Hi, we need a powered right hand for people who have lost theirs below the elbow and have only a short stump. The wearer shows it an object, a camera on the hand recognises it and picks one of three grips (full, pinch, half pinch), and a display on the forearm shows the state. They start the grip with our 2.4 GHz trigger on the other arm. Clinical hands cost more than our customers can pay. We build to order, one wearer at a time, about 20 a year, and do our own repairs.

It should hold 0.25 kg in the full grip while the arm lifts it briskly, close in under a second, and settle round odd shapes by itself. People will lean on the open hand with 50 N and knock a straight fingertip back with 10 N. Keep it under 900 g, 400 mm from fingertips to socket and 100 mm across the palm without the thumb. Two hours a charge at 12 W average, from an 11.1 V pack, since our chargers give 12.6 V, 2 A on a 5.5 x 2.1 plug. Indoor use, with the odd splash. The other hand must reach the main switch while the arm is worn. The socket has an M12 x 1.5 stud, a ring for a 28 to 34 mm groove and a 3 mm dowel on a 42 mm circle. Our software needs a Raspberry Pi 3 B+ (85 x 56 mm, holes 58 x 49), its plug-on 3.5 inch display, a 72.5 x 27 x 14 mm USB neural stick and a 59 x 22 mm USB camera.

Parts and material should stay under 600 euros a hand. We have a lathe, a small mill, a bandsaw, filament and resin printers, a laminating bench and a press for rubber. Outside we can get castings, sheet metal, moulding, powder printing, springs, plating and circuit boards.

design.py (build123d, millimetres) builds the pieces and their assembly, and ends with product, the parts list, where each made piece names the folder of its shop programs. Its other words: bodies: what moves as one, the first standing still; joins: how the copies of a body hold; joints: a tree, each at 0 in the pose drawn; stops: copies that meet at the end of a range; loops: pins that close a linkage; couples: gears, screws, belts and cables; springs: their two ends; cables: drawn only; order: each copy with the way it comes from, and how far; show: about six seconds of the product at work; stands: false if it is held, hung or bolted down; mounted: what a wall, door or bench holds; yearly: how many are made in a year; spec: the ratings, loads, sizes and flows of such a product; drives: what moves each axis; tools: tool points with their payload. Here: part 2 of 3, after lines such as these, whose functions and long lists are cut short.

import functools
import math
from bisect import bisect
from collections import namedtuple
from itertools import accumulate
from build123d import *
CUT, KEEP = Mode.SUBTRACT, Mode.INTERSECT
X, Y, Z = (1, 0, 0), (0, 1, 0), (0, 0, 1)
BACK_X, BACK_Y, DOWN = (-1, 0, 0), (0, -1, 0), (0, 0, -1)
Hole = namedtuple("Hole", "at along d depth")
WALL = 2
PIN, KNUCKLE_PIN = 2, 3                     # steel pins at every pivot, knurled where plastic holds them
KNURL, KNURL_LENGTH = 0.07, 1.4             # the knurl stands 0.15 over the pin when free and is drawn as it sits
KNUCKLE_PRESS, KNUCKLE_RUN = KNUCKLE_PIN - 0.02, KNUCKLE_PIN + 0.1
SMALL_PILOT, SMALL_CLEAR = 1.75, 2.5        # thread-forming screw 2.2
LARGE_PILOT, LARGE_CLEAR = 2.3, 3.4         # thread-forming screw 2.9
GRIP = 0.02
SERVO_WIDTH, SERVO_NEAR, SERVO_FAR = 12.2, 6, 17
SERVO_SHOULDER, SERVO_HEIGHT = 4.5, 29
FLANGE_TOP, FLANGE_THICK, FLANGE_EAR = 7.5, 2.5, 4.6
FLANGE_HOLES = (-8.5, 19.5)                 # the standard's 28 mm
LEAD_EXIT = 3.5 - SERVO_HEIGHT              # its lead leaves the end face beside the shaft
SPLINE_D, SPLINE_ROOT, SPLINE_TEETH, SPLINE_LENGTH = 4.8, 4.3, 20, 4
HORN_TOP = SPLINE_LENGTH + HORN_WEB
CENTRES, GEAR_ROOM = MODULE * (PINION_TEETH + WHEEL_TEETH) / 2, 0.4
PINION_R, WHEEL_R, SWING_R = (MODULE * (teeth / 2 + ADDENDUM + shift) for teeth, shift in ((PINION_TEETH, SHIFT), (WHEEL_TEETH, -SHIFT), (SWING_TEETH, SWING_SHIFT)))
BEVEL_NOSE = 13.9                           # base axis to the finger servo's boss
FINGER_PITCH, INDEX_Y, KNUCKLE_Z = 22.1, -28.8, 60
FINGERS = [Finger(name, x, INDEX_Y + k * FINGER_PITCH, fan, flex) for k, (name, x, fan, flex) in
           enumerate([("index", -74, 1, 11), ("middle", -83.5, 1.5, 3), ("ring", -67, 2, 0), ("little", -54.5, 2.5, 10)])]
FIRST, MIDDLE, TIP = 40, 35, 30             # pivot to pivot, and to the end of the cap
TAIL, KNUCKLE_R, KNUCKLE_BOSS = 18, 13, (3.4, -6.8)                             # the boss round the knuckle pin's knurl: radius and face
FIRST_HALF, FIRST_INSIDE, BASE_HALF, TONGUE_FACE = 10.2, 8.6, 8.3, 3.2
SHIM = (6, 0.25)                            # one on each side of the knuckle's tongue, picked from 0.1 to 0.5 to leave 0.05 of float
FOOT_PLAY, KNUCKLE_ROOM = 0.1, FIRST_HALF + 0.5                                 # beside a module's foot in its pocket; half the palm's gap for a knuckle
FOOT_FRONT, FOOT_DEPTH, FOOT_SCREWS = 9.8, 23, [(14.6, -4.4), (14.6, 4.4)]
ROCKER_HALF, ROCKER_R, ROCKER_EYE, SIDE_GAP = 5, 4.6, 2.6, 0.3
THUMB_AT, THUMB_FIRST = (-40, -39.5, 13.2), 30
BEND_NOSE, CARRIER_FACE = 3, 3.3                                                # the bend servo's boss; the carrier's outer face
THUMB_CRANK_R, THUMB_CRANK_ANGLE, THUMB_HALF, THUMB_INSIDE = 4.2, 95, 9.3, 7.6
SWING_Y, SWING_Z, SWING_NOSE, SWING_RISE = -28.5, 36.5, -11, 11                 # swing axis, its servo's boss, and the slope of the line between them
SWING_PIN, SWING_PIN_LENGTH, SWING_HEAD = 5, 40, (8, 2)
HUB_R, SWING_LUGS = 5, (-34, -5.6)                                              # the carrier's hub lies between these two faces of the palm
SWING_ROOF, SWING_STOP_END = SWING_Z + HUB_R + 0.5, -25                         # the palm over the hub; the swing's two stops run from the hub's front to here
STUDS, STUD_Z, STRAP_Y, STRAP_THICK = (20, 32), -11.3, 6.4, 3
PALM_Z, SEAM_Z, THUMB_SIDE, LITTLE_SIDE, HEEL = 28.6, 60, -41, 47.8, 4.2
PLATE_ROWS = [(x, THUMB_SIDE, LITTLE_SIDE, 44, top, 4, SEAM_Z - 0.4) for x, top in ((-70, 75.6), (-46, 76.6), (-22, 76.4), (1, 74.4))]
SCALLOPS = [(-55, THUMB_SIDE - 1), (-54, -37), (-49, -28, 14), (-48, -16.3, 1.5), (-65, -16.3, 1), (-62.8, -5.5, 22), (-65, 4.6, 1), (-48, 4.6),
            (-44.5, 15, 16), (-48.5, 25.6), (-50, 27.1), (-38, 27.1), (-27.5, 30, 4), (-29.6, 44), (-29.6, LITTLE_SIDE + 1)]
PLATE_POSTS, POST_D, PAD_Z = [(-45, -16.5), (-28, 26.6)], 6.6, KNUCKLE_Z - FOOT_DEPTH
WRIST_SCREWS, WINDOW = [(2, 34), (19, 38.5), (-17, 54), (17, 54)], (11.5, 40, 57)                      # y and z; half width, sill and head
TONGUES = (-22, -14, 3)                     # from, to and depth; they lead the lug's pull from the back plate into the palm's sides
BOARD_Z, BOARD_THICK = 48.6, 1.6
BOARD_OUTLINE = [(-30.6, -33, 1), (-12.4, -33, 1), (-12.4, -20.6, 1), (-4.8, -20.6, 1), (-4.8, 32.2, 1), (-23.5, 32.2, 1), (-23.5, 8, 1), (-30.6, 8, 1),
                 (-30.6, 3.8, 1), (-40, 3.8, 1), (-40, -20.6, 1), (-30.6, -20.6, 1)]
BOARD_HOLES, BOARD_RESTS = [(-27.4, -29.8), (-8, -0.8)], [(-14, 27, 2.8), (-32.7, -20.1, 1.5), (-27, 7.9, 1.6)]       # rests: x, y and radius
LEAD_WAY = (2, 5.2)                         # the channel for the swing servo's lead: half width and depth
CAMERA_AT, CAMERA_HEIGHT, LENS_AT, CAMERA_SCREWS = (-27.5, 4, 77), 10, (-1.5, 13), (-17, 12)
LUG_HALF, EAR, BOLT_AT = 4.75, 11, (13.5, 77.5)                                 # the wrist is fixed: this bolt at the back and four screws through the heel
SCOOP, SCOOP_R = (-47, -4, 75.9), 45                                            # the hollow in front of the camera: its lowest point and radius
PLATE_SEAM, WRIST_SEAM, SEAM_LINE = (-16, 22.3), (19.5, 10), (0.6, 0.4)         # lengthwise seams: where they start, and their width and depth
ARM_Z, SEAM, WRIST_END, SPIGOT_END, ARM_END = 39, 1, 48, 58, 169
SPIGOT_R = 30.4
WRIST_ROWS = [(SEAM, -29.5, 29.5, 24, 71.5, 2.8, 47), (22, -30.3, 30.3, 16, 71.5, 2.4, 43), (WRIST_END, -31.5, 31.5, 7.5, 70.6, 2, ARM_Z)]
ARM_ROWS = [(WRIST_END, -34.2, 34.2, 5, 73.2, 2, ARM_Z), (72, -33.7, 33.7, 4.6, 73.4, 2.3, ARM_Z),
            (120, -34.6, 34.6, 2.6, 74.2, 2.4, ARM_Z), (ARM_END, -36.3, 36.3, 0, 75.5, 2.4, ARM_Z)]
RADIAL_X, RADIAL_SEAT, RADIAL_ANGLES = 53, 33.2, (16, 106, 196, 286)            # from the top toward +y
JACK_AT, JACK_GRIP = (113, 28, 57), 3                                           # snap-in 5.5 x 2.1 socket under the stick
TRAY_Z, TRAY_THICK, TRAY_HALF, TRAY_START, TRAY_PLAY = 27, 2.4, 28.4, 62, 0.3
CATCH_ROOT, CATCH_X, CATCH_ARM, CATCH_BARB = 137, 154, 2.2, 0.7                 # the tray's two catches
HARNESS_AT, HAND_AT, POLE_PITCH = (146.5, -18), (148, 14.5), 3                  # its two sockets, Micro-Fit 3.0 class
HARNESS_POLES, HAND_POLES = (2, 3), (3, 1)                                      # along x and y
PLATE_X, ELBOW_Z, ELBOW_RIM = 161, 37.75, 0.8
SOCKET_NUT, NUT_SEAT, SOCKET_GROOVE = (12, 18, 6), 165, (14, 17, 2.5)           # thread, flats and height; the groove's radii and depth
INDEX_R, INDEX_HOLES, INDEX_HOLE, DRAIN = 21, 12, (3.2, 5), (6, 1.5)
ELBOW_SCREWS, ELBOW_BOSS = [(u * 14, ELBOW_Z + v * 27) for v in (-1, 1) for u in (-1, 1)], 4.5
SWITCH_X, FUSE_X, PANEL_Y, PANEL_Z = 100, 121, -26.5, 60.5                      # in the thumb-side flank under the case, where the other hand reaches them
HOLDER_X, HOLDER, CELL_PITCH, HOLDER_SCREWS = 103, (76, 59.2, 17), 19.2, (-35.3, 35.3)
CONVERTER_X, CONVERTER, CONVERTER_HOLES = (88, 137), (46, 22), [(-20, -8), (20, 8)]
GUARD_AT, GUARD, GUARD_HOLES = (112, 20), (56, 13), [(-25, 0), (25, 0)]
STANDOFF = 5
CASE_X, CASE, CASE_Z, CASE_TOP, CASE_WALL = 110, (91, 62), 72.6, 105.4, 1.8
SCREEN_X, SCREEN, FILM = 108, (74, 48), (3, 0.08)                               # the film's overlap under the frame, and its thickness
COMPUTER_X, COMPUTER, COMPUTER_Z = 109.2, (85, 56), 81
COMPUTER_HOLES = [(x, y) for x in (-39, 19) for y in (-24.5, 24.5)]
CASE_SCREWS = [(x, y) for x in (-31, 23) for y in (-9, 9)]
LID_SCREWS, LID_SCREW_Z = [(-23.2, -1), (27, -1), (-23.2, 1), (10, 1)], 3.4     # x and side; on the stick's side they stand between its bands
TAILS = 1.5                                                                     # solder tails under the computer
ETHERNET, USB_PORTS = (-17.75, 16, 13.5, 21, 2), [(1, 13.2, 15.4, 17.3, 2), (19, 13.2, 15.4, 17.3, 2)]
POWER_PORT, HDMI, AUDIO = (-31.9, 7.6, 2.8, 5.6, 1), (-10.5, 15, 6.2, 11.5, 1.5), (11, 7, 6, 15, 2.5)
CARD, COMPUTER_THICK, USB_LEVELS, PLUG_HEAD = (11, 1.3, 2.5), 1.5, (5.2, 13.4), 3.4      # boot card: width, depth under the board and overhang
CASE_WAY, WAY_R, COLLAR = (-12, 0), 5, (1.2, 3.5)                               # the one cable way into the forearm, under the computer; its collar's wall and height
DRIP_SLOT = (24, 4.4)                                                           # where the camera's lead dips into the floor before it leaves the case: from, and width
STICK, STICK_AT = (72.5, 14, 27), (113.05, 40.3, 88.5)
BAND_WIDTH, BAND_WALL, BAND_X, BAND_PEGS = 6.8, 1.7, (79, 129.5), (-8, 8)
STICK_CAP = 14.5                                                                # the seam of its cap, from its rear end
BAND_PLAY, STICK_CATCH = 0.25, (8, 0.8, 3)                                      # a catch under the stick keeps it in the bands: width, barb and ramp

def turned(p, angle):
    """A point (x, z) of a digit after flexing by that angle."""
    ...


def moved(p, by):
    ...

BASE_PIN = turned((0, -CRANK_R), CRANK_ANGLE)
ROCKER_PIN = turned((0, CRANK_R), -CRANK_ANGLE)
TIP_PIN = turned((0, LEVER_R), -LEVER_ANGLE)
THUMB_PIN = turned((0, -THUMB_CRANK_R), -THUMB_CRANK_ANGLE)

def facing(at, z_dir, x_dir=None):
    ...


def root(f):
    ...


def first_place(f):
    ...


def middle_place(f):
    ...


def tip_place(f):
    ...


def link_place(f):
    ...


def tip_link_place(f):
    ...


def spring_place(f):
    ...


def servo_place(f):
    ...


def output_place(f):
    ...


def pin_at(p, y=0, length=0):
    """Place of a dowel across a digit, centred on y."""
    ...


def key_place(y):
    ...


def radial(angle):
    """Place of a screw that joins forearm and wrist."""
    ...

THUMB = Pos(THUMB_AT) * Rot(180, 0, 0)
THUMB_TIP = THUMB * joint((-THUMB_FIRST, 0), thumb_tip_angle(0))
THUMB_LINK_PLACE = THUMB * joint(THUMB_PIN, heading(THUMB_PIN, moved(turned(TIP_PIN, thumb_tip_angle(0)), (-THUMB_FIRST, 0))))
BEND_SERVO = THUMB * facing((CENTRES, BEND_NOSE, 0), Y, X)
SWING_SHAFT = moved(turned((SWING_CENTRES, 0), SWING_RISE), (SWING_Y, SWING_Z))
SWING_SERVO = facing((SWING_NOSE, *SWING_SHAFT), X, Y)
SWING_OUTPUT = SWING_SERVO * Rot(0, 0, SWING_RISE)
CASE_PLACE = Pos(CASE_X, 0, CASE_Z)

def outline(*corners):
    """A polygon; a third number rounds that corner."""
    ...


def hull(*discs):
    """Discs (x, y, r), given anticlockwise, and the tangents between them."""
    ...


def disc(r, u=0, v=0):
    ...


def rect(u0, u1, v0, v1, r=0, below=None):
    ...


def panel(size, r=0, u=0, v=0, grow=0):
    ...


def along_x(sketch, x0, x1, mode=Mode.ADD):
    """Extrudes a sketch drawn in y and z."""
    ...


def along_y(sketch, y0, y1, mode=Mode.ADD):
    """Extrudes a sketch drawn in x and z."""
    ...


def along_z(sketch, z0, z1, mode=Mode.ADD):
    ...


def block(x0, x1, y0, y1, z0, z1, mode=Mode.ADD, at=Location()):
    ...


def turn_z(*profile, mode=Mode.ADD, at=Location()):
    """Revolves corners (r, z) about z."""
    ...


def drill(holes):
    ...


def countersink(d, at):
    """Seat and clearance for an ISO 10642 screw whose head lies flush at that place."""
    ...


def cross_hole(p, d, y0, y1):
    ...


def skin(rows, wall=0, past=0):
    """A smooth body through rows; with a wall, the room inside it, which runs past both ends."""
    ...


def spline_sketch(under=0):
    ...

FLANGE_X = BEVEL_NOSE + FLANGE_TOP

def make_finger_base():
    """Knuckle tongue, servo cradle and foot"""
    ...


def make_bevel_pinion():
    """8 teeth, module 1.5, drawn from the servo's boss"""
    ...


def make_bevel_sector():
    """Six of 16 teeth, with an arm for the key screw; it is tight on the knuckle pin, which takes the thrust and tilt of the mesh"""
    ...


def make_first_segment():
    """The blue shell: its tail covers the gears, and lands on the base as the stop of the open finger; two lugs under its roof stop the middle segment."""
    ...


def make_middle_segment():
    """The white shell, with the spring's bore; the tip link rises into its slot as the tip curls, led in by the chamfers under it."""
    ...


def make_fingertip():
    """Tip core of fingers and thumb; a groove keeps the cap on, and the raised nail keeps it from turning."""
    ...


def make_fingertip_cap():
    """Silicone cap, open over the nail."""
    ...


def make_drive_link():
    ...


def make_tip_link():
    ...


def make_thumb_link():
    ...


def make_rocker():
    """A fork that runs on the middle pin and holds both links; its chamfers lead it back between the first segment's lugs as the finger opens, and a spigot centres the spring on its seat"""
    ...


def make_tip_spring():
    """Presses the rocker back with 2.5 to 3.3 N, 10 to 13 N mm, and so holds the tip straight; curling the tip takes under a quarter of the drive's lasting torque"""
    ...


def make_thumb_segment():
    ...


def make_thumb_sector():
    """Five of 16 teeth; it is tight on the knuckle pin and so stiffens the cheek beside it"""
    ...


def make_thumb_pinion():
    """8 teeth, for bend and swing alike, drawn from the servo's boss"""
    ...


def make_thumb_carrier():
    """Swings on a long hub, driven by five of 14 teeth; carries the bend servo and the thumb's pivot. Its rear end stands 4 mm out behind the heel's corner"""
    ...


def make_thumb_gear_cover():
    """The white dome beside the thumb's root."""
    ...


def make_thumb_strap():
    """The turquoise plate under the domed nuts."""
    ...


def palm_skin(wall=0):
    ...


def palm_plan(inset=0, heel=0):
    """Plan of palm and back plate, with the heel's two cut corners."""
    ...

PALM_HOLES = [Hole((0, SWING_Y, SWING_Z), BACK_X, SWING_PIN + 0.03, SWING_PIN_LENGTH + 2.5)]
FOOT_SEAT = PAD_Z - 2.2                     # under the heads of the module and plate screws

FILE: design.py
def make_palm_frame():
    """Open tray that takes the finger modules, the swing servo and the main board."""
    flange, half, (front, rear), (sy, sz) = SWING_NOSE - FLANGE_TOP, SERVO_WIDTH / 2 + 0.3, SWING_LUGS, SWING_SHAFT
    ears, roof = (sy - SERVO_NEAR - FLANGE_EAR - 0.3, sy + SERVO_FAR + FLANGE_EAR + 0.3), SWING_ROOF
    with BuildPart() as room:
        add(palm_skin(WALL))
        along_z(palm_plan(WALL, HEEL), 0, 70, KEEP)
        for f in FINGERS:                                                                  # a pad under each module
            block(-30, 24, -14, 14, -45, -15, CUT, root(f))
        block(front - 8, 0, THUMB_SIDE, sy - SERVO_NEAR, 0, roof + 0.6, CUT)               # the thumb's bearings and its servo's bed
        block(-30.6, 0, THUMB_SIDE, sy - SERVO_NEAR, 0, roof + 3, CUT)
        block(SWING_NOSE - SERVO_HEIGHT - 2, 0, THUMB_SIDE, sy + SERVO_FAR + 2, 0, sz - half + 1.5, CUT)
        block(flange - 9.5, flange - FLANGE_THICK, THUMB_SIDE, ears[1] + 0.4, 0, sz + 3, CUT)
        y, z = WRIST_SCREWS[1]
        along_x(rect(y - 4.3, y + 4.3, 20, z + 4.3, 1.5, 0), -9, 0, CUT)
        for x, y in PLATE_POSTS:
            along_z(disc(5, x, y), 0, PAD_Z, CUT)
        for x, y, r in (*((*hole, 2.8) for hole in BOARD_HOLES), *BOARD_RESTS):
            along_z(disc(r, x, y), 0, BOARD_Z, CUT)
    with BuildPart() as p:
        add(palm_skin())
        along_z(palm_plan(), PALM_Z, 70, KEEP)
        along_y(outline((-100, 62), (-100, 20), (-66, 20), (-66, 43, 3), (-92, 50, 6), (-92, 62)), THUMB_SIDE - 1, THUMB_SIDE + 4, CUT)
        add(room.part, mode=CUT)
        for k, f in enumerate(FINGERS):                                                    # room for the knuckle, and the foot's pocket
            sides = -12 if k else -KNUCKLE_ROOM, 16 if k == len(FINGERS) - 1 else 11
            block(-60, FOOT_FRONT + 0.5, *sides, -45, 5, CUT, root(f))
            block(-60, TAIL + 1.2, *sides, -KNUCKLE_R - 0.8, 5, CUT, root(f))
            block(0, FLANGE_X + 0.25, -BASE_HALF - FOOT_PLAY, BASE_HALF + FOOT_PLAY, -FOOT_DEPTH, 0, CUT, root(f))
            block(0, BEVEL_NOSE + SERVO_HEIGHT + 0.4, -6.5, 6.5, -SERVO_FAR - 0.3, 0, CUT, root(f))
            block(0, 27, -6.5, 6.5, -FOOT_DEPTH + 1.1, 0, CUT, root(f))
        feet = [tuple((root(f) * Pos(x, y, 0)).position)[:2] for f in FINGERS for x, y in FOOT_SCREWS]
        drill([Hole((x, y, 20), Z, d, top - 20) for x, y in feet + PLATE_POSTS for d, top in ((6, FOOT_SEAT), (LARGE_CLEAR, PAD_Z + 1))])
        drill([Hole((x, y, PAD_Z), Z, POST_D + 0.4, 15) for x, y in PLATE_POSTS])
        # swing servo's bed, the channel for its lead, and the ways through the heel for its pinion and for the driver
        along_x(rect(sy - SERVO_NEAR - 0.3, sy + SERVO_FAR + 0.3, sz - half, 50), SWING_NOSE - SERVO_HEIGHT - 0.3, SWING_NOSE, CUT)
        along_x(rect(ears[0] - 2.5, ears[1], sz - half, 50, 0, 1.8), flange - FLANGE_THICK, flange + 0.3, CUT)
        along_x(rect(ears[0] - 2.5, sy, sz - 2.6, 50), flange, rear, CUT)
        along_x(rect(sy - SERVO_NEAR - LEAD_WAY[1], sy, sz - 2, 47, 0, 2), *(SWING_NOSE + LEAD_EXIT + side * LEAD_WAY[0] for side in (-1, 1)), CUT)
        for u, r in ((0, PINION_R + GEAR_ROOM), *((u, 2.6) for u in FLANGE_HOLES)):
            along_x(disc(r, sy + u, sz), SWING_NOSE, 1, CUT)
        # room for the carrier's hub, its teeth, its studs when it swings out and its servo when it swings in
        along_x(outline((THUMB_SIDE - 1, 20), (-18, 20), (SWING_Y + HUB_R + 0.5, SWING_Z + 2), (SWING_Y + HUB_R + 0.5, roof, 3), (THUMB_SIDE - 1, roof)), front, rear, CUT)
        along_x(disc(SWING_R + GEAR_ROOM, SWING_Y, SWING_Z), SWING_NOSE, rear, CUT)
        block(SWING_STOP_END + 0.4, rear, THUMB_SIDE - 1, SWING_Y - 6, 20, roof + 1.5, CUT)
        along_x(outline((-20.6, 21.4), (-6.3, 32.55), (-5.8, 32.55), (3.4, 20.8)), -28.6, -HEEL - 0.4, CUT)
        along_x(rect(THUMB_SIDE - 1, SWING_Y, 20, roof + 2.5) - hull((SWING_Y, SWING_Z, 5.6), (SWING_Y + 12, PALM_Z - 5, 0), (SWING_Y + 12, 50, 0), (SWING_Y - 5.6, 50, 0)), rear - 0.1, 1, CUT)
        along_x(rect(-WINDOW[0], WINDOW[0], *WINDOW[1:], 2), -HEEL - 0.5, 1, CUT)
        for y in (THUMB_SIDE, LITTLE_SIDE - WALL):
            block(TONGUES[0] - 0.25, TONGUES[1] + 0.25, y - 0.5, y + WALL + 0.5, SEAM_Z - TONGUES[2] - 0.4, SEAM_Z + 1, CUT)
        along_y(rect(-8, -4, SEAM_Z - 5, SEAM_Z + 3, 1.5), THUMB_SIDE, -32, CUT)           # the thumb lead's way in
        drill([*PALM_HOLES, *(Hole((0, y, z), BACK_X, 4, 5.5) for y, z in WRIST_SCREWS),
               *(Hole((flange - FLANGE_THICK, sy + u, sz), BACK_X, SMALL_PILOT, 6.3) for u in FLANGE_HOLES),
               *(Hole((x, y, BOARD_Z), DOWN, SMALL_PILOT, 5.6) for x, y in BOARD_HOLES)])
    return p.part


def camera_plan(grow=0):
    """Footprint of the camera: straight along its back, its ends swept round to the front."""
    return outline((11 + grow, -29.5 - grow, 2), (11 + grow, 29.5 + grow, 2), (-11 - grow, 27 + grow, 9), (-11 - grow, -26 - grow, 9))


def seam_line(rows, x0, x1, y):
    """The fine groove of a seam that runs along the top of a shell."""
    with BuildPart() as p:
        block(x0, x1, y - SEAM_LINE[0] / 2, y + SEAM_LINE[0] / 2, SEAM_Z + 2, 90)
        add(skin(rows, SEAM_LINE[1], 1), mode=CUT)
    return p.part


def make_back_plate():
    """Back of the hand, scalloped round the knuckles, with the camera's seat and the wrist lug."""
    cx, cy, cz = CAMERA_AT
    seam = seam_line(PLATE_ROWS, PLATE_SEAM[0], 1, PLATE_SEAM[1])
    with BuildPart() as room:
        add(skin(PLATE_ROWS, WALL, 1))
        along_z(palm_plan(WALL, WALL), 0, 90, KEEP)
        for x, y in PLATE_POSTS:
            turn_z((0, 0), (POST_D / 2, 0), (POST_D / 2, 66.5), (6.5, 75.5), (0, 75.5), mode=CUT, at=Pos(x, y, 0))
        along_y(outline((-40, 74), (-30, 70.5), (0, 70.5), (0, 80), (-40, 80)), -1.5, 4.5, CUT)      # rib under camera and lug
        for y in CAMERA_SCREWS:
            along_z(disc(3.5, cx + 6, cy + y), cz - 3.6, 90, CUT)
    with BuildPart() as p:
        add(skin(PLATE_ROWS))
        block(-80, 5, -50, 55, 0, SEAM_Z, CUT)
        add([seam, Pos(SCOOP) * Pos(0, 0, SCOOP_R) * Rot(90, 0, 0) * Solid.make_sphere(SCOOP_R, angle1=-90)], mode=CUT)
        along_z(Pos(cx, cy) * camera_plan(-0.4), cz - 4.5, cz)
        along_z(palm_plan(), 0, 90, KEEP)
        along_y(outline((-15, 73), (-15, 76.2), (-5, 83, 16), (22.5, 83, 4), (22.5, 72.6, 3), (-1, 72.6)), -LUG_HALF, LUG_HALF)
        add(room.part, mode=CUT)
        along_z(outline(*SCALLOPS, (-90, LITTLE_SIDE + 1), (-90, THUMB_SIDE - 1)), 0, 90, CUT)
        block(FLANGE_X, BEVEL_NOSE + SERVO_HEIGHT + 0.4, -6.5, 6.5, -1, SERVO_NEAR + 0.4, CUT, root(FINGERS[-1]))      # room for the little finger's servo
        for x, y in PLATE_POSTS:                                                           # posts down to the palm's floor
            along_z(disc(POST_D / 2 - 0.1, x, y), PAD_Z, SEAM_Z + 1)
        for y in (THUMB_SIDE, LITTLE_SIDE - WALL):
            along_y(rect(*TONGUES[:2], SEAM_Z - TONGUES[2], SEAM_Z + 1, 0, 1), y + 0.1, y + WALL - 0.1)
        drill([cross_hole(BOLT_AT, 4.5, -LUG_HALF, LUG_HALF), *(Hole((x, y, PAD_Z), Z, LARGE_PILOT, 8.5) for x, y in PLATE_POSTS),
               *(Hole((cx + 6, cy + y, cz), DOWN, SMALL_CLEAR, 5) for y in CAMERA_SCREWS)])
    return p.part


def make_main_board():
    """Bare board for controller, radio and servo plugs"""
    with BuildPart() as p:
        along_z(outline(*BOARD_OUTLINE), 0, BOARD_THICK)
        drill([Hole((x, y, 0), Z, SMALL_CLEAR, BOARD_THICK) for x, y in BOARD_HOLES])
    return p.part


# ---------------------------------------------------------------- wrist and forearm
WRIST_FRONT = 4


def make_wrist_block():
    """White cuff with the lug's two ears and the camera lead's clip; its spigot enters the forearm."""
    ring, seam = lambda r: disc(r, 0, ARM_Z), seam_line(WRIST_ROWS, WRIST_SEAM[0], WRIST_END + 1, WRIST_SEAM[1])
    with BuildPart() as room:
        add(skin(WRIST_ROWS, 2.2, 1))
        block(WRIST_FRONT, WRIST_END - 3, -25.8, 40, 0, 90, KEEP)
        along_x(ring(SPIGOT_R - 2.4), WRIST_END - 4, SPIGOT_END + 1)
        for angle in RADIAL_ANGLES:                                                        # bosses for the radial screws
            extrude(radial(angle) * Pos(0, -3, 0) * (Plane.XZ * outline((6, -3), (-14, -3), (-14, -5), (-4, -9), (6, -9))), 6, Plane(radial(angle)).y_dir, mode=CUT)
    with BuildPart() as p:
        add(skin(WRIST_ROWS))
        block(0, 21, -35, -28, 0, 90, CUT)
        add(seam, mode=CUT)
        along_z(rect(BOLT_AT[0] - 9, BOLT_AT[0] + 8.5, -EAR - 1.8, EAR + 1.8, 3.5), 68, 72)  # foot of the ears
        turn_z((0, WRIST_END - 1), (SPIGOT_R, WRIST_END - 1), (SPIGOT_R, SPIGOT_END - 0.8), (SPIGOT_R - 0.8, SPIGOT_END), (0, SPIGOT_END), at=facing((0, 0, ARM_Z), X))
        along_x(rect(-23, 24, 29.6, SEAM_Z - 1, 6, 3), 0, SEAM + 1)                        # seat and pilot against the palm's heel
        along_x(rect(-WINDOW[0] + 0.2, WINDOW[0] - 0.2, WINDOW[1] + 0.2, WINDOW[2] - 0.2, 2), -2.4, 1)
        for y0, y1 in ((-EAR, -LUG_HALF - 0.25), (LUG_HALF + 0.25, EAR)):
            along_y(hull((*BOLT_AT, 5.6), (BOLT_AT[0] - 7.5, 69.8, 0), (BOLT_AT[0] + 7.5, 69.8, 0)), y0, y1)
        along_z(outline((23, 26), (42, 26), (42, 35, 1), (37, 35, 4), (23, 28)), 45, 55.5)
        add(room.part, mode=CUT)
        along_x(rect(-WINDOW[0] + 1.8, WINDOW[0] - 1.8, WINDOW[1] + 1.8, WINDOW[2] - 1.8, 1), -3, WRIST_FRONT + 1, CUT)
        along_x(disc(1.9, 31.6, 54.6), 20, 43, CUT)
        along_x(disc(SWING_HEAD[0] / 2 + 0.4, SWING_Y, SWING_Z), 0, SWING_HEAD[1] + 0.3, CUT)       # keeps the swing pin in
        along_y(rect(42.5, SPIGOT_END + 3, 52, 57, 2), 18, 36, CUT)                        # the camera lead's way in
        along_y(rect(34, 46, 52.4, 56.8, 2), 18, 32, CUT)
        drill([cross_hole(BOLT_AT, 4.5, -EAR, EAR), *(Hole((-1, y, z), X, 3.4, 6) for y, z in WRIST_SCREWS),
               *(Hole(radial(a).position, -Plane(radial(a)).z_dir, SMALL_PILOT, 10) for a in RADIAL_ANGLES)])
    return p.part


TRAY_TOP = TRAY_Z + TRAY_THICK
SWITCH_CUTOUT, FUSE_HOLE = (19.2, 12.9), 12.2


def way_sketch(grow=0):
    """The cable way, in the case's x and y."""
    return hull(*((CASE_WAY[0] + side * WAY_R, CASE_WAY[1], WAY_R + grow) for side in (-1, 1)))


def make_forearm_shell():
    """Blue shell with a flat for the display case, a way for the battery tray, a panel for switch and fuse, and four bosses for the socket plate.

    It is closed round the cells: the converters' 2 W leave through the wall, and what is spilt on the flat runs off past the collar of the cable way.
    """
    jx, jy, jz = JACK_AT
    lip, guide, panel_x = TRAY_TOP + HOLDER[2] + TRAY_PLAY, TRAY_HALF + TRAY_PLAY, (SWITCH_X - 11.5, FUSE_X + 8.5)
    back = PANEL_Y + WALL
    with BuildPart() as room:
        add(skin(ARM_ROWS, WALL, 1))
        block(SPIGOT_END + 2, ARM_END + 2, -50, 50, -5, CASE_Z - 2.1, KEEP)
        along_x(disc(SPIGOT_R + 0.2, 0, ARM_Z), WRIST_END - 1, SPIGOT_END + 3)
        for side in (-1, 1):                                                               # rail with its guide and the tray's front stop, and the lip over the cell holder
            flank = lambda *corners: outline(*((side * y, z) for y, z in corners))
            along_x(flank((25.5, TRAY_Z), (25.5, TRAY_Z - 1.6), (35, TRAY_Z - 5), (35, TRAY_TOP - 0.3), (guide, TRAY_TOP - 0.3), (guide, TRAY_Z)), SPIGOT_END + 1.9, CATCH_X + 3, CUT)
            along_x(flank((25.5, TRAY_Z), (guide, TRAY_Z), (guide, TRAY_TOP - 0.3), (25.5, TRAY_TOP - 0.3)), SPIGOT_END + 1.9, TRAY_START - TRAY_PLAY, CUT)
            along_x(flank((28, lip), (35, lip), (35, lip + 1.8), (28, lip + 1.8)), SPIGOT_END + 1.9, CATCH_X + 3, CUT)
            block(CATCH_X - 3.3, CATCH_X + TRAY_PLAY, *sorted((side * guide, side * (guide + 1.5))), TRAY_Z, TRAY_TOP)
        for x, y in CASE_SCREWS:
            turn_z((0, -9), (3.2, -9), (6, -2), (6, 0), (0, 0), mode=CUT, at=CASE_PLACE * Pos(x, y, 0))
        for y, z in ELBOW_SCREWS:
            out = math.copysign(1, z - ELBOW_Z)
            along_y(outline((PLATE_X, z - out * ELBOW_BOSS), (PLATE_X - 9, z - out * ELBOW_BOSS), (PLATE_X - 23, z + out * 10), (PLATE_X, z + out * 10)), y - ELBOW_BOSS, y + ELBOW_BOSS, CUT)
        along_y(disc(7, jx, jz), jy - JACK_GRIP, 40, CUT)
        along_z(outline((panel_x[0] - 12, -37), (panel_x[1] + 2, -37), (panel_x[1] + 2, back), (panel_x[0] - 1, back)), PANEL_Z - 10, CASE_Z, CUT)
    with BuildPart() as p:
        add(skin(ARM_ROWS))
        chamfer(p.faces().sort_by(Axis.X)[-1].edges(), ELBOW_RIM)
        along_y(disc(7.2, jx, jz), jy - 7, jy + 1)
        along_y(rect(*panel_x, PANEL_Z - 8.2, PANEL_Z + 9, 2), PANEL_Y, PANEL_Y + 9)
        along_z(panel(CASE, 3.5, CASE_X, grow=0.3), CASE_Z, 90, CUT)
        along_z(Pos(CASE_X, 0) * way_sketch(COLLAR[0]), CASE_Z - 1, CASE_Z + COLLAR[1])
        add(room.part, mode=CUT)
        along_y(disc(5.4, jx, jz), jy, 40, CUT)
        along_y(disc(5, jx, jz), jy - 10, jy - JACK_GRIP, CUT)
        along_y(rect(*panel_x, PANEL_Z - 8.2, PANEL_Z + 9, 2), -40, PANEL_Y, CUT)
        along_y(panel(SWITCH_CUTOUT, 0, SWITCH_X, PANEL_Z), PANEL_Y, PANEL_Y + WALL, CUT)
        along_z(outline((panel_x[0], back), (panel_x[1] - 2, back), (panel_x[1] + 7, back + 9), (panel_x[0], back + 9)), PANEL_Z - 7, PANEL_Z + 7, CUT)      # room for their clips
        along_z(Pos(CASE_X, 0) * way_sketch(), 60, 80, CUT)
        for angle in RADIAL_ANGLES:
            turn_z((0, -3.5), (SMALL_CLEAR / 2, -3.5), (SMALL_CLEAR / 2, 0), (2.4, 0), (2.4, 3), (0, 3), mode=CUT, at=radial(angle))
        drill([cross_hole((jx, jz), 8.1, jy - JACK_GRIP - 1, jy), cross_hole((FUSE_X, PANEL_Z), FUSE_HOLE, PANEL_Y, PANEL_Y + WALL),
               *(Hole((CASE_X + x, y, CASE_Z), DOWN, LARGE_PILOT, 9.5) for x, y in CASE_SCREWS), *(Hole((PLATE_X, y, z), BACK_X, 5, 7.5) for y, z in ELBOW_SCREWS)])
    return p.part


def make_socket_plate():
    """Closes the elbow end, flush with the rim; four spokes join its hub, which holds the socket's nut, to the screws of the shell. A notch at the bottom drains the shell"""
    (thread, flats, _), (inner, outer, deep) = SOCKET_NUT, SOCKET_GROOVE
    with BuildPart() as pocket:
        add(skin(ARM_ROWS, WALL + 2.4, 1))
        block(PLATE_X - 1, ARM_END - 2.4, -50, 50, 8, CASE_Z - 4.5, KEEP)
        along_x(disc(INDEX_R + 3.5, 0, ARM_Z), PLATE_X - 2, ARM_END, CUT)
        for screw in ELBOW_SCREWS:
            along_x(hull((0, ARM_Z, 12), (*screw, 5.5)), PLATE_X - 2, ARM_END, CUT)
    with BuildPart() as p:
        add(skin(ARM_ROWS, WALL + 0.3, 1))
        block(PLATE_X, ARM_END, -50, 50, -5, CASE_Z - 2.4, KEEP)
        add(pocket.part, mode=CUT)
        along_x(Pos(0, ARM_Z) * hexagon(flats + 0.2), PLATE_X, NUT_SEAT, CUT)
        along_x(disc(outer, 0, ARM_Z) - disc(inner, 0, ARM_Z), ARM_END - deep, ARM_END, CUT)
        along_x(rect(-DRAIN[0] / 2, DRAIN[0] / 2, 0, WALL + 1 + DRAIN[1], 1), PLATE_X, ARM_END, CUT)
        for y, z in ELBOW_SCREWS:
            countersink(4, facing((ARM_END, y, z), X))
        drill([Hole((PLATE_X, 0, ARM_Z), X, thread + 1, ARM_END - PLATE_X), *(Hole((PLATE_X, y, z), X, 4.5, ARM_END - PLATE_X) for y, z in ELBOW_SCREWS),
               *(Hole((ARM_END, *moved(turned((INDEX_R, 0), 360 * k / INDEX_HOLES), (0, ARM_Z))), BACK_X, *INDEX_HOLE) for k in range(INDEX_HOLES))])
    return p.part


def module_holes():
    return [(x + u, -v) for x in CONVERTER_X for u, v in CONVERTER_HOLES] + [moved(h, GUARD_AT) for h in GUARD_HOLES]


def housing_size(poles):
    """A Micro-Fit 3.0 housing, seen along its poles."""
    return tuple(POLE_PITCH * count + 1 for count in poles)


def make_battery_tray():
    """Slides into the forearm, cells above and converters below, until it meets the stops on the rails and its two catches snap in; it is drawn out by its finger slot while they are pinched"""
    end, tip = PLATE_X - TRAY_PLAY, TRAY_HALF + TRAY_PLAY + CATCH_BARB
    with BuildPart() as p:
        along_z(rect(TRAY_START, end, -TRAY_HALF, TRAY_HALF, 1), TRAY_Z, TRAY_TOP)
        for side in (-1, 1):
            edge = lambda *corners: outline(*((x, side * y) for x, y in corners))
            along_z(edge((CATCH_X - 4, TRAY_HALF), (CATCH_X - 0.8, tip), (CATCH_X, tip), (CATCH_X, TRAY_HALF)), TRAY_Z, TRAY_TOP)
            along_z(edge((CATCH_ROOT, TRAY_HALF - CATCH_ARM), (end, TRAY_HALF - CATCH_ARM), (end, TRAY_HALF - CATCH_ARM - 2), (CATCH_ROOT, TRAY_HALF - CATCH_ARM - 0.8)), TRAY_Z, TRAY_TOP, CUT)
        for x, y in module_holes():
            along_z(disc(2.6, x, y), TRAY_Z - STANDOFF, TRAY_Z)
        along_z(rect(142.5, 153.5, -9, 9, 3), TRAY_Z, TRAY_TOP, CUT)                       # finger slot
        along_z(rect(144, 151.5, 18.6, 22.8, 1.5), TRAY_Z, TRAY_TOP, CUT)                  # the way of the cells' leads
        for at, poles in ((HARNESS_AT, HARNESS_POLES), (HAND_AT, HAND_POLES)):
            along_z(panel(housing_size(poles), 0, *at, grow=0.15), TRAY_Z, TRAY_TOP, CUT)
        drill([*(Hole((x, y, TRAY_Z - STANDOFF), Z, SMALL_PILOT, 8) for x, y in module_holes()),
               *(Hole((HOLDER_X + u, 0, TRAY_TOP), DOWN, SMALL_CLEAR, TRAY_THICK) for u in HOLDER_SCREWS)])
    return p.part


# ---------------------------------------------------------------- display case, drawn from the middle of its underside
COMPUTER_U, COMPUTER_W = COMPUTER_X - CASE_X, COMPUTER_Z - CASE_Z
CASE_HEIGHT, BASE_HALF_WIDTH = CASE_TOP - CASE_Z, CASE[1] / 2 - CASE_WALL - 0.1


def port_notch(port, width=0):
    """From, to and top of the notch in the lid that passes over one of the computer's ports."""
    half = max(port[1], width) / 2 + 0.5
    return port[0] - half, port[0] + half, COMPUTER_W + COMPUTER_THICK + max(port[2], 4) + 0.5


def make_case_base():
    """Floor of the case with the computer's posts; tongues fill the lid's notches under the ports that take no lead"""
    sill, x_half, y_half = COMPUTER_W - 0.3, CASE[0] / 2, CASE[1] / 2
    with BuildPart() as p:
        along_z(panel(CASE, 1.6, grow=-CASE_WALL - 0.1), 0, WALL)
        for x, y in COMPUTER_HOLES:
            along_z(disc(2.9, COMPUTER_U + x, y), 0, COMPUTER_W)
        for x, side in LID_SCREWS:
            block(x - 3.6, x + 3.6, *sorted((side * (BASE_HALF_WIDTH - 6.5), side * BASE_HALF_WIDTH)), 0, COMPUTER_W - TAILS - 0.3)
        for u0, u1, _ in (port_notch(HDMI), port_notch(AUDIO)):
            block(COMPUTER_U + u0 + 0.25, COMPUTER_U + u1 - 0.25, -y_half, -y_half + 2.4, 0, sill)
        y0, y1, _ = port_notch(ETHERNET)
        block(x_half - 2.4, x_half, y0 + 0.25, y1 - 0.25, 0, sill)
        block(-x_half, -x_half + 2.4, -CARD[0] / 2 - 1.25, CARD[0] / 2 + 1.25, 0, COMPUTER_W - CARD[1] - 2.5)
        along_z(way_sketch(COLLAR[0] + SIDE_GAP), 0, WALL, CUT)
        along_z(rect(DRIP_SLOT[0], x_half + 2, *(USB_PORTS[0][0] + side * DRIP_SLOT[1] / 2 for side in (-1, 1)), 2), 0, WALL, CUT)
        drill([*(Hole((x, y, 0), Z, LARGE_CLEAR, WALL) for x, y in CASE_SCREWS),
               *(Hole((COMPUTER_U + x, y, COMPUTER_W), DOWN, SMALL_PILOT, 6) for x, y in COMPUTER_HOLES),
               *(Hole((x, side * BASE_HALF_WIDTH, LID_SCREW_Z), (0, -side, 0), 3.5, 5.2) for x, side in LID_SCREWS)])
    return p.part


def make_case_lid():
    """White frame round the screen; its notches are open at the rim, so that it goes down over the ports, the supply plug and the boot card."""
    with BuildPart() as p:
        along_z(panel(CASE, 3.5), 0, CASE_HEIGHT)
        chamfer(p.edges().group_by(Axis.Z)[-1], 0.6)
        along_z(panel(CASE, 1.7, grow=-CASE_WALL), 0, CASE_HEIGHT - 1.6, CUT)
        along_z(panel(SCREEN, 0, SCREEN_X - CASE_X), 0, CASE_HEIGHT, CUT)
        for y0, y1, top in (port_notch(ETHERNET), *(port_notch(port, 14) for port in USB_PORTS)):
            block(40, 50, y0, y1, 0, top, CUT)
        for u0, u1, top in (port_notch(POWER_PORT, 9), port_notch(HDMI), port_notch(AUDIO)):
            block(COMPUTER_U + u0, COMPUTER_U + u1, -35, -25, 0, top, CUT)
        block(-50, -40, -CARD[0] / 2 - 1.5, CARD[0] / 2 + 1.5, 0, COMPUTER_W + 2, CUT)
        face = -CASE[1] / 2                                                                # a hood over the vents, open below
        along_x(outline((face + 1, 32), (face, 32), (face - 4.2, 27.8), (face - 4.2, 18), (face + 1, 18)), -31, 31)
        along_x(outline((face, 30.3), (face - 3, 27.3), (face - 3, 17), (face, 17)), -29.8, 29.8, CUT)
        for x in range(-27, 28, 6):                                                        # vents
            along_y(rect(x - 1, x + 1, 19, 28, 0.9), face - 2, -25, CUT)
        for x, side in LID_SCREWS:
            countersink(2.5, facing((x, side * CASE[1] / 2, LID_SCREW_Z), (0, side, 0)))
        drill([cross_hole((x - CASE_X, STICK_AT[2] - CASE_Z + z), 3.4, 25, 35) for x in BAND_X for z in BAND_PEGS])
    return p.part


def make_screen_film():
    """Clear film, glued under the lid's frame; it lies on the screen and keeps a splash out of the gap round it"""
    ceiling = CASE_HEIGHT - 1.6
    with BuildPart() as p:
        along_z(panel(SCREEN, 2, SCREEN_X - CASE_X, grow=FILM[0]), ceiling - FILM[1], ceiling)
    return p.part


def band(closed):
    """A loop round the inference stick, pegged and glued to the case; the open one has the catch, which a fingernail presses down."""
    foot, half, floor = CASE[1] / 2 - STICK_AT[1], BAND_WIDTH / 2, -STICK[2] / 2
    with BuildPart() as p:
        along_x(rect(foot, STICK[1] / 2 + BAND_WALL, -STICK[2] / 2 - BAND_WALL, STICK[2] / 2 + BAND_WALL, 2), -half, half)
        along_x(rect(-STICK[1] / 2 - BAND_PLAY, STICK[1] / 2 + BAND_PLAY, floor, STICK[2] / 2 + BAND_PLAY, 1.5), -half + 1.2 * closed, half, CUT)
        if not closed:
            wide, barb, ramp = STICK_CATCH
            end = STICK_AT[0] + STICK[0] / 2 + BAND_PLAY - BAND_X[1]
            along_y(outline((half, floor), (half, floor - BAND_WALL), (end + ramp, floor - BAND_WALL), (end + ramp, floor - 0.4), (end + 0.6, floor + barb), (end, floor + barb), (end, floor)), -wide / 2, wide / 2)
        for z in BAND_PEGS:
            along_y(disc(1.5, 0, z), foot - CASE_WALL + 0.2, foot)
    return p.part


def make_front_band():
    return band(True)


def make_rear_band():
    return band(False)


# ---------------------------------------------------------------- bought units
def make_servo_case():
    half, flange = SERVO_WIDTH / 2, -FLANGE_TOP - FLANGE_THICK
    with BuildPart() as p:
        along_z(rect(-SERVO_NEAR, SERVO_FAR, -half, half, 0.8), -SERVO_HEIGHT, -SERVO_SHOULDER)
        along_z(rect(-SERVO_NEAR - FLANGE_EAR, SERVO_FAR + FLANGE_EAR, -half, half, 1.5), flange, -FLANGE_TOP)
        along_z(disc(5.8) + disc(2.7, 5.8), -SERVO_SHOULDER, 0)
        drill([Hole((0, 0, 0), DOWN, 4.7, 5), *(Hole((u, 0, flange), Z, 2.3, FLANGE_THICK) for u in FLANGE_HOLES)])
    return p.part


def make_servo_output():
    with BuildPart() as p:
        along_z(disc(2.3), -4.9, 0.1)
        along_z(spline_sketch(), 0.1, SPLINE_LENGTH)
        drill([Hole((0, 0, SPLINE_LENGTH), DOWN, 2, 5.5)])
    return p.part


def make_camera():
    """USB web camera with its lens barrel, label field and microphone hole."""
    top = outline((8, -24.5, 2), (8, 26, 2), (-10, 24.5, 6), (-10, -22.5, 6))
    with BuildPart() as p:
        loft([camera_plan(), Pos(0, 0, CAMERA_HEIGHT) * top], ruled=True)
        fillet(p.edges().group_by(Axis.Z)[-1], 0.8)
        turn_z((0, 8), (8.6, 8), (7.8, 17, 1.2), (5.6, 17), (4.6, 15.6), (4.6, 13), (0, 13), at=Pos(*LENS_AT))
        along_z(rect(-3.6, 2.4, -20.5, -1.5, 1), CAMERA_HEIGHT - 0.4, CAMERA_HEIGHT, CUT)
        drill([Hole((-0.6, -18.2, CAMERA_HEIGHT), DOWN, 1.8, 4), *(Hole((6, y, 0), Z, SMALL_PILOT, 6) for y in CAMERA_SCREWS)])
    return p.part

def make_camera_lens():
    with BuildPart() as p:
        turn_z((0, 13), (4.6, 13), (4.6, 15.4), (2.5, 15.9), (0, 16))
    return p.part


HEADER = (-35.4, -2.8, 22, 27)              # the first 26 pins of the computer's header


USB_SHELL, POWER_SHELL = (12, 4.5, 11), (6.9, 1.8, 4.6)      # USB-A and micro-USB plugs: width, height and depth
HDMI_SHELL, ETHERNET_SHELL, AUDIO_SHELL = (14, 4.6, 9), (12, 9, 11), (3.5, 12)      # stoppers of free ports; the last is round: diameter and depth
ETHERNET_LEVEL = COMPUTER_THICK + ETHERNET[2] / 2


def port_place(port, level=0):
    """The mouth of a port at the computer's rear edge, or of the one at its side; z points out."""
    if level:
        return facing((COMPUTER[0] / 2 + port[4], port[0], level), X, Y)
    return facing((port[0], -COMPUTER[1] / 2 - port[4], COMPUTER_THICK + port[2] / 2), BACK_Y, X)


def make_computer():
    """Single-board computer with its overhanging ports and its boot card, drawn from the middle of its underside."""
    rear, side, top = COMPUTER[0] / 2, -COMPUTER[1] / 2, COMPUTER_THICK
    with BuildPart() as p:
        along_z(panel(COMPUTER, 3), 0, top)
        for y, width, high, length, over in (ETHERNET, *USB_PORTS):
            block(rear + over - length, rear + over, y - width / 2, y + width / 2, top, top + high)
        for x, width, high, length, over in (POWER_PORT, HDMI, AUDIO):
            block(x - width / 2, x + width / 2, side - over, side - over + length, top, top + high)
        block(-rear - CARD[2], -rear + 13, -CARD[0] / 2, CARD[0] / 2, -CARD[1], 0)
        for place, (width, high, deep) in [(port_place(HDMI), HDMI_SHELL), (port_place(ETHERNET, ETHERNET_LEVEL), ETHERNET_SHELL), *((port_place(port, level), USB_SHELL) for port in USB_PORTS for level in USB_LEVELS), (port_place(POWER_PORT), POWER_SHELL)]:
            block(-width / 2, width / 2, GRIP - high / 2, high / 2 - GRIP, -deep - 0.3, 0, CUT, place)
        block(HEADER[0], 15.4, *HEADER[2:], top, 4)
        block(HEADER[0] + 1, 14.4, HEADER[2] + 1, HEADER[3] - 1, -TAILS, 0)
        block(HEADER[0] + 1, HEADER[1] - 1, HEADER[2] + 1, HEADER[3] - 1, 4, 10)
        block(-22, -8, -3, 11, top, 7.5)
        drill([cross_hole((AUDIO[0], top + AUDIO[2] / 2), AUDIO_SHELL[0], side - AUDIO[4], side - AUDIO[4] + AUDIO_SHELL[1] + 0.3),
               *(Hole((x, y, 0), Z, 2.75, top) for x, y in COMPUTER_HOLES)])
    return p.part


def slim_plug(shell, head):
    """An angled plug with a flat head, drawn from the port's mouth"""
    with BuildPart() as p:
        along_z(panel((shell[0] - 0.1, shell[1])), -shell[2], 0)
        along_z(panel(head, 1), 0, PLUG_HEAD)
    return p.part


def make_usb_plug():
    return slim_plug(USB_SHELL, (13.6, 7))


def make_supply_plug():
    return slim_plug(POWER_SHELL, (8.6, 5))


def make_hdmi_stopper():
    return slim_plug(HDMI_SHELL, (15.4, 6.6))


def make_ethernet_stopper():
    return slim_plug(ETHERNET_SHELL, (16.4, 13.9))


def make_audio_stopper():
    with BuildPart() as p:
        along_z(disc(AUDIO_SHELL[0] / 2 + GRIP), -AUDIO_SHELL[1], 0)
        along_z(panel((7.4, 6.4), 1), 0, PLUG_HEAD)
    return p.part


def make_display():
    """3.5 inch touch screen that plugs on the computer's header."""
    top = CASE_TOP - 1.7 - COMPUTER_Z
    with BuildPart() as p:
        along_z(panel(COMPUTER, 1.5), top - 5.2, top - 3.6)
        along_z(panel((83, 55)), top - 3.6, top)
        block(*HEADER, 4, top - 5.2)
        block(HEADER[0] + 1, HEADER[1] - 1, HEADER[2] + 1 + GRIP, HEADER[3] - 1 - GRIP, 4, 10.5, CUT)
    return p.part


def make_inference_stick():
    with BuildPart() as p:
        along_x(panel(STICK[1:], 2), -STICK[0] / 2, STICK[0] / 2)
        along_z(outline((-40, -8), (STICK[0] / 2, -8, 3.5), (STICK[0] / 2, 8, 3.5), (-40, 8)), -15, 15, KEEP)
        seam = STICK[0] / 2 - STICK_CAP
        along_x(panel(STICK[1:], 0, grow=1) - panel(STICK[1:], 1.4, grow=-0.7), seam - 0.4, seam + 0.4, CUT)
        for y in (-3, 0, 3):
            for z in (-STICK[2] / 2, STICK[2] / 2):
                block(-29, STICK[0] / 2, y - 0.4, y + 0.4, z - 0.5, z + 0.5, CUT)
    return p.part


CELL_D, CELL_LENGTH, CELL_Z = 18.4, 65, 12


def make_cell():
    with BuildPart() as p:
        turn_z((0, 0), (8.8, 0), (CELL_D / 2, 0.5), (CELL_D / 2, 63.3), (8.8, 63.8), (3.3, 63.8), (3.3, CELL_LENGTH), (0, CELL_LENGTH))
    return p.part


def make_cell_holder():
    with BuildPart() as p:
        along_z(panel(HOLDER, 2), 0, HOLDER[2])
        for k in (-1, 0, 1):
            along_x(disc(CELL_D / 2 + 0.15, k * CELL_PITCH, CELL_Z), -CELL_LENGTH / 2, CELL_LENGTH / 2, CUT)
            block(-CELL_LENGTH / 2, CELL_LENGTH / 2, k * CELL_PITCH - 8.9, k * CELL_PITCH + 8.9, CELL_Z, 20, CUT)
        drill([Hole((u, 0, 0), Z, SMALL_PILOT, 7) for u in HOLDER_SCREWS])
    return p.part


def module(size, holes, parts):
    with BuildPart() as p:
        along_z(panel(size, 1), 0, 1.6)
        for x0, x1, y0, y1, high in parts:
            block(x0, x1, y0, y1, 1.6, 1.6 + high)
        drill([Hole((x, y, 0), Z, 2.7, 1.6) for x, y in holes])
    return p.part


def make_converter():
    """The input terminal is at -x, with plus toward +y; the output terminal is at +x, beside the coil."""
    return module(CONVERTER, CONVERTER_HOLES, [(-22, -14.5, -4, 4, 8), (14.5, 22, -4, 4, 8), (0, 12, -6, 6, 7), (-12, -2, -5, 5, 4.5)])


def make_cell_guard():
    return module(GUARD, GUARD_HOLES, [(-20, -6, -5, 5, 1.6), (-3, 20, -5, 5, 1.2)])


def make_buzzer():
    """Warns before a held grip ends; drawn from the main board's top"""
    with BuildPart() as p:
        along_z(disc(6), 0, 9.5)
        along_z(disc(1), 8, 9.5, CUT)
    return p.part


def make_main_switch():
    with BuildPart() as p:
        block(-9.5, 9.5, -6.35, 6.35, -11, 0)
        block(-3.9, 3.9, -2.4, 2.4, -17.1, -11)
        block(-10.5, 10.5, -7.5, 7.5, 0, 2)
        along_y(outline((-8.3, 2), (8.3, 2), (8.3, 5.1), (-8.3, 2.1)), -5, 5)
    return p.part


def make_fuse_holder():
    with BuildPart() as p:
        turn_z((0, -22), (2.5, -22), (2.5, -18), (5, -18), (5, -8), (5.8, -8), (6.5, -2.5), (6, -2.5), (6, 0), (7.2, 0), (7.2, 2), (5, 2), (5, 3.5), (0, 3.5))
    return p.part


def panel_socket(poles):
    """Keyed housing that snaps into the tray, drawn from the tray's top"""
    long, wide = housing_size(poles)
    with BuildPart() as p:
        along_z(panel((long, wide)), -10, 7)
        along_z(panel((long + 2.4, wide)), 0, 1)
        along_y(outline((-long / 2, -7), (long / 2, -7), (long / 2 + 0.6, -TRAY_THICK - 0.1), (-long / 2 - 0.6, -TRAY_THICK - 0.1)), -wide / 2, wide / 2)
        along_z(pole_sketch(poles, -GRIP), 1, 7, CUT)
    return p.part


def pole_sketch(poles, grow=0):
    """A plug's nose; one cut corner keys it."""
    u, v = (size / 2 - 0.7 + grow for size in housing_size(poles))
    return outline((-u, -v), (u - 1, -v), (u, 1 - v), (u, v), (-u, v))


def latched_plug(poles):
    long, wide = housing_size(poles)
    with BuildPart() as p:
        along_z(pole_sketch(poles), 1.3, 7)
        along_z(panel((long, wide)), 7, 14)
        along_y(outline((long / 2, 9), (long / 2, 11), (long / 2 + 2.2, 13.5), (long / 2 + 1.3, 3.5), (long / 2 + 0.2, 3.5), (long / 2 + 0.2, 9)), -1.5, 1.5)
    return p.part


def make_charging_jack():
    with BuildPart() as p:
        turn_z((0, -13), (3.25, -13), (3.25, -8), (3.8, -8), (4.5, -JACK_GRIP - 0.1), (4, -JACK_GRIP - 0.1), (4, 0), (5, 0), (5, 2), (2.75, 2), (2.75, -7.5), (0, -7.5))
    return p.part


def make_charging_plug():
    with BuildPart() as p:
        turn_z((0, -7), (2.75 + GRIP, -7), (2.75 + GRIP, 2), (4.5, 2), (4.5, 12), (2.6, 18), (0, 18))
    return p.part


# ---------------------------------------------------------------- standard parts; machine screws and studs are set with a thread locker that suits plastics
def knurled_pin(length, d=PIN):
    """Hinge pin for plastics: the straight knurl is at the end that goes in last."""
    with BuildPart() as p:
        turn_z((0, 0), (d / 2 - 0.2, 0), (d / 2, 0.2), (d / 2, length - 0.2), (d / 2 - 0.2, length), (0, length))
        along_z(outline(*[turned(((d - 0.1 if k % 2 else d + KNURL) / 2, 0), 15 * k) for k in range(24)]), 0.2, 0.2 + KNURL_LENGTH)
    return p.part


def make_swing_pin():
    """ISO 2341 A headed pin; it is drawn out by its head."""
    with BuildPart() as p:
        turn_z((0, -SWING_PIN_LENGTH), (SWING_PIN / 2 - 0.5, -SWING_PIN_LENGTH), (SWING_PIN / 2, 0.5 - SWING_PIN_LENGTH), (SWING_PIN / 2, 0), (SWING_HEAD[0] / 2, 0),
               (SWING_HEAD[0] / 2, SWING_HEAD[1] - 0.6), (SWING_HEAD[0] / 2 - 0.6, SWING_HEAD[1]), (0, SWING_HEAD[1]))
    return p.part


def make_knuckle_shim():
    """DIN 988"""
    with BuildPart() as p:
        along_z(disc(SHIM[0] / 2) - disc(KNUCKLE_RUN / 2), 0, SHIM[1])
    return p.part


def pan_screw(d, length, head, high, point=0):
    """Cross-recessed pan head; with a point it forms its own thread."""
    with BuildPart() as p:
        tip = [(0.1 * d, -length), (d / 2, -length + 0.8 * d)] if point else [(0.38 * d, -length), (d / 2, -length + 0.12 * d)]
        turn_z((0, -length), *tip, (d / 2, 0), (head / 2, 0), (head / 2, 0.55 * high), (0.32 * head, high), (0, high))
        along_z(panel((0.5 * head, 0.14 * head)) + panel((0.14 * head, 0.5 * head)), 0.45 * high, high, CUT)
    return p.part


def countersunk_screw(d, length):
    with BuildPart() as p:
        turn_z((0, -length), (0.4 * d, -length), (d / 2, -length + d / 10), (d / 2, -0.62 * d), (1.12 * d, 0), (0, 0))
        along_z(hexagon(0.6 * d), -0.44 * d, 0, CUT)
    return p.part


def hexagon(flats):
    return outline(*[turned((flats / math.sqrt(3), 0), 60 * k) for k in range(6)])


def nut(d, flats, high, crown=(), depth=None):
    with BuildPart() as p:
        along_z(hexagon(flats), 0, high)
        if crown:
            turn_z((0, high), *crown)
        along_z(disc(d / 2), 0, depth or 2 * high, CUT)
    return p.part


def rod(d, length):
    with BuildPart() as p:
        turn_z((0, -length), (0.38 * d, -length), (d / 2, -length + 0.12 * d), (d / 2, 0), (0, 0))
    return p.part


def insert(d, length):
    with BuildPart() as p:
        along_z(disc(d / 2 + 0.5) - disc(d / 2), -length, 0)
    return p.part


def flange_screws(servo):
    """The swing servo is screwed from its shaft's side, the others from below."""
    return [servo * (Pos(u, 0, -FLANGE_TOP) if servo is SWING_SERVO else facing((u, 0, -FLANGE_TOP - FLANGE_THICK), DOWN)) for u in FLANGE_HOLES]


HORN_SCREW = Pos(0, 0, HORN_TOP)
HOLDER_PLACE, COMPUTER_PLACE = Pos(HOLDER_X, 0, TRAY_TOP), Pos(COMPUTER_X, 0, COMPUTER_Z)
CAMERA_PORT, SERIAL_PORT, STICK_PORT = (COMPUTER_PLACE * port_place(USB_PORTS[k], USB_LEVELS[level]) for k, level in ((0, 0), (1, 0), (1, 1)))
SUPPLY_PORT = COMPUTER_PLACE * port_place(POWER_PORT)
MODULE_Z = TRAY_Z - STANDOFF
SHIM_FACES = (TONGUE_FACE, KNUCKLE_BOSS[1] + SIDE_GAP - SHIM[1])

if __name__ == "__main__":
    finger_base, first_segment, middle_segment = make_finger_base(), make_first_segment(), make_middle_segment()
    fingertip, cap, bevel_pinion, bevel_sector = make_fingertip(), make_fingertip_cap(), make_bevel_pinion(), make_bevel_sector()
    drive_link, tip_link, rocker, tip_spring = make_drive_link(), make_tip_link(), make_rocker(), make_tip_spring()
    servo_case, servo_output, converter, cell = make_servo_case(), make_servo_output(), make_converter(), make_cell()
    pin, knuckle_pin = {length: knurled_pin(length) for length in (8, 10, 14, 18, 19)}, knurled_pin(20, KNUCKLE_PIN)
    shim = make_knuckle_shim()
    thumb_pinion, usb_plug, insert_m4, elbow_screw = make_thumb_pinion(), make_usb_plug(), insert(4, 6), countersunk_screw(4, 14)
    insert_m2, key_screw = insert(2, 3), countersunk_screw(2, 5)
    keyed = [*((first_place(f), FIRST_INSIDE, FIRST_HALF) for f in FINGERS), (THUMB, THUMB_INSIDE, THUMB_HALF)]
    small_screw, short_screw, large_screw = pan_screw(2.2, 8, 4.2, 1.83, True), pan_screw(2.2, 6.5, 4.2, 1.83, True), pan_screw(2.9, 9.5, 5.5, 2.41, True)
    horn_screw, wrist_screw, lid_screw = pan_screw(2, 6, 4, 1.6), pan_screw(3, 8, 5.6, 2.4), countersunk_screw(2.5, 6)
    insert_m3, insert_m25, stud = insert(3, 4), insert(2.5, 4), rod(3, 13)
    dome_nut = nut(3, 5.5, 2.4, [(2.6, 2.4), (2.6, 6, 2.5), (0, 6)], 3.6)
    lock_nut = nut(4, 7, 3.2, [(3.3, 3.2), (3.3, 5, 0.8), (0, 5)])
    servos = [*map(servo_place, FINGERS), BEND_SERVO, SWING_SERVO]
    outputs = [*map(output_place, FINGERS), BEND_SERVO, SWING_OUTPUT]
    tips = [*map(tip_place, FINGERS), THUMB_TIP]
    lid_places = [CASE_PLACE * facing((x, side * CASE[1] / 2, LID_SCREW_Z), (0, side, 0)) for x, side in LID_SCREWS]
    stud_places = [THUMB * facing((x, CARRIER_FACE, STUD_Z), Y, X) for x in STUDS]
    assembly = Compound(children=[
        Location() * make_palm_frame(),  # Palm frame-1
        Location() * make_back_plate(),  # Back plate-1
        Location() * make_wrist_block(),  # Wrist block-1
        Location() * make_forearm_shell(),  # Forearm shell-1
        *[root(f) * finger_base for f in FINGERS],  # Finger base
        *[first_place(f) * first_segment for f in FINGERS],  # Finger first segment
        *[middle_place(f) * middle_segment for f in FINGERS],  # Finger middle segment
        *[place * fingertip for place in tips],  # Fingertip
        *[place * cap for place in tips],  # Fingertip cap
        *[place * servo_case for place in servos],  # Servo case
        *[place * servo_output for place in outputs],  # Servo output
        *[place * HORN_SCREW * horn_screw for place in outputs],  # Horn screw
        *[place * small_screw for servo in servos for place in flange_screws(servo)],  # Servo screw
        *[output_place(f) * bevel_pinion for f in FINGERS],  # Bevel pinion
        *[first_place(f) * bevel_sector for f in FINGERS],  # Bevel sector
        *[link_place(f) * drive_link for f in FINGERS],  # Drive link
        *[tip_link_place(f) * tip_link for f in FINGERS],  # Tip link
        *[middle_place(f) * rocker for f in FINGERS],  # Rocker
        *[spring_place(f) * tip_spring for f in FINGERS],  # Tip spring
        *[root(f) * pin_at((0, 0), 0, 20) * knuckle_pin for f in FINGERS],  # Knuckle pin
        *[root(f) * pin_at((0, 0), y) * shim for f in FINGERS for y in SHIM_FACES],  # Knuckle shim
        *[place * key_place(inside) * insert_m2 for place, inside, _ in keyed],  # Insert M2
        *[place * key_place(outside) * key_screw for place, _, outside in keyed],  # Key screw
        *[root(f) * pin_at(BASE_PIN, -1.9, 10) * pin[10] for f in FINGERS],  # Link pin
        *[first_place(f) * pin_at((-FIRST, 0), 0, 19) * pin[19] for f in FINGERS],  # Middle pin
        *[middle_place(f) * pin_at(ROCKER_PIN, 0, 10) * pin[10] for f in FINGERS],  # Rocker pin
        *[tip_place(f) * pin_at((0, 0), 0, 14) * pin[14] for f in FINGERS],  # Tip pin
        *[place * pin[8] for place in [*(tip * pin_at(TIP_PIN, 0, 8) for tip in tips), THUMB * pin_at(THUMB_PIN, -1.2, 8)]],  # Lever pin
        *[root(f) * facing((x, y, FOOT_SEAT - KNUCKLE_Z), DOWN) * large_screw for f in FINGERS for x, y in FOOT_SCREWS],  # Module screw
        THUMB * make_thumb_carrier(),  # Thumb carrier-1
        THUMB * make_thumb_segment(),  # Thumb segment-1
        THUMB * make_thumb_sector(),  # Thumb sector-1
        *[place * thumb_pinion for place in (BEND_SERVO, SWING_OUTPUT)],  # Thumb pinion
        THUMB_LINK_PLACE * make_thumb_link(),  # Thumb link-1
        THUMB * pin_at((0, 0), 0, 18) * knurled_pin(18, KNUCKLE_PIN),  # Thumb pin-1
        THUMB * pin_at((-THUMB_FIRST, 0), 0, 18) * pin[18],  # Thumb tip pin-1
        THUMB * make_thumb_gear_cover(),  # Thumb gear cover-1
        THUMB * make_thumb_strap(),  # Thumb strap-1
        *[place * insert_m3 for place in [*stud_places, *(facing((0, y, z), X) for y, z in WRIST_SCREWS)]],  # Insert M3
        *[place * Pos(0, 0, 9) * stud for place in stud_places],  # Thumb stud
        *[place * Pos(0, 0, STRAP_Y + STRAP_THICK - CARRIER_FACE) * dome_nut for place in stud_places],  # Dome nut
        facing((0, SWING_Y, SWING_Z), X) * make_swing_pin(),  # Swing pin-1
        Pos(0, 0, BOARD_Z) * make_main_board(),  # Main board-1
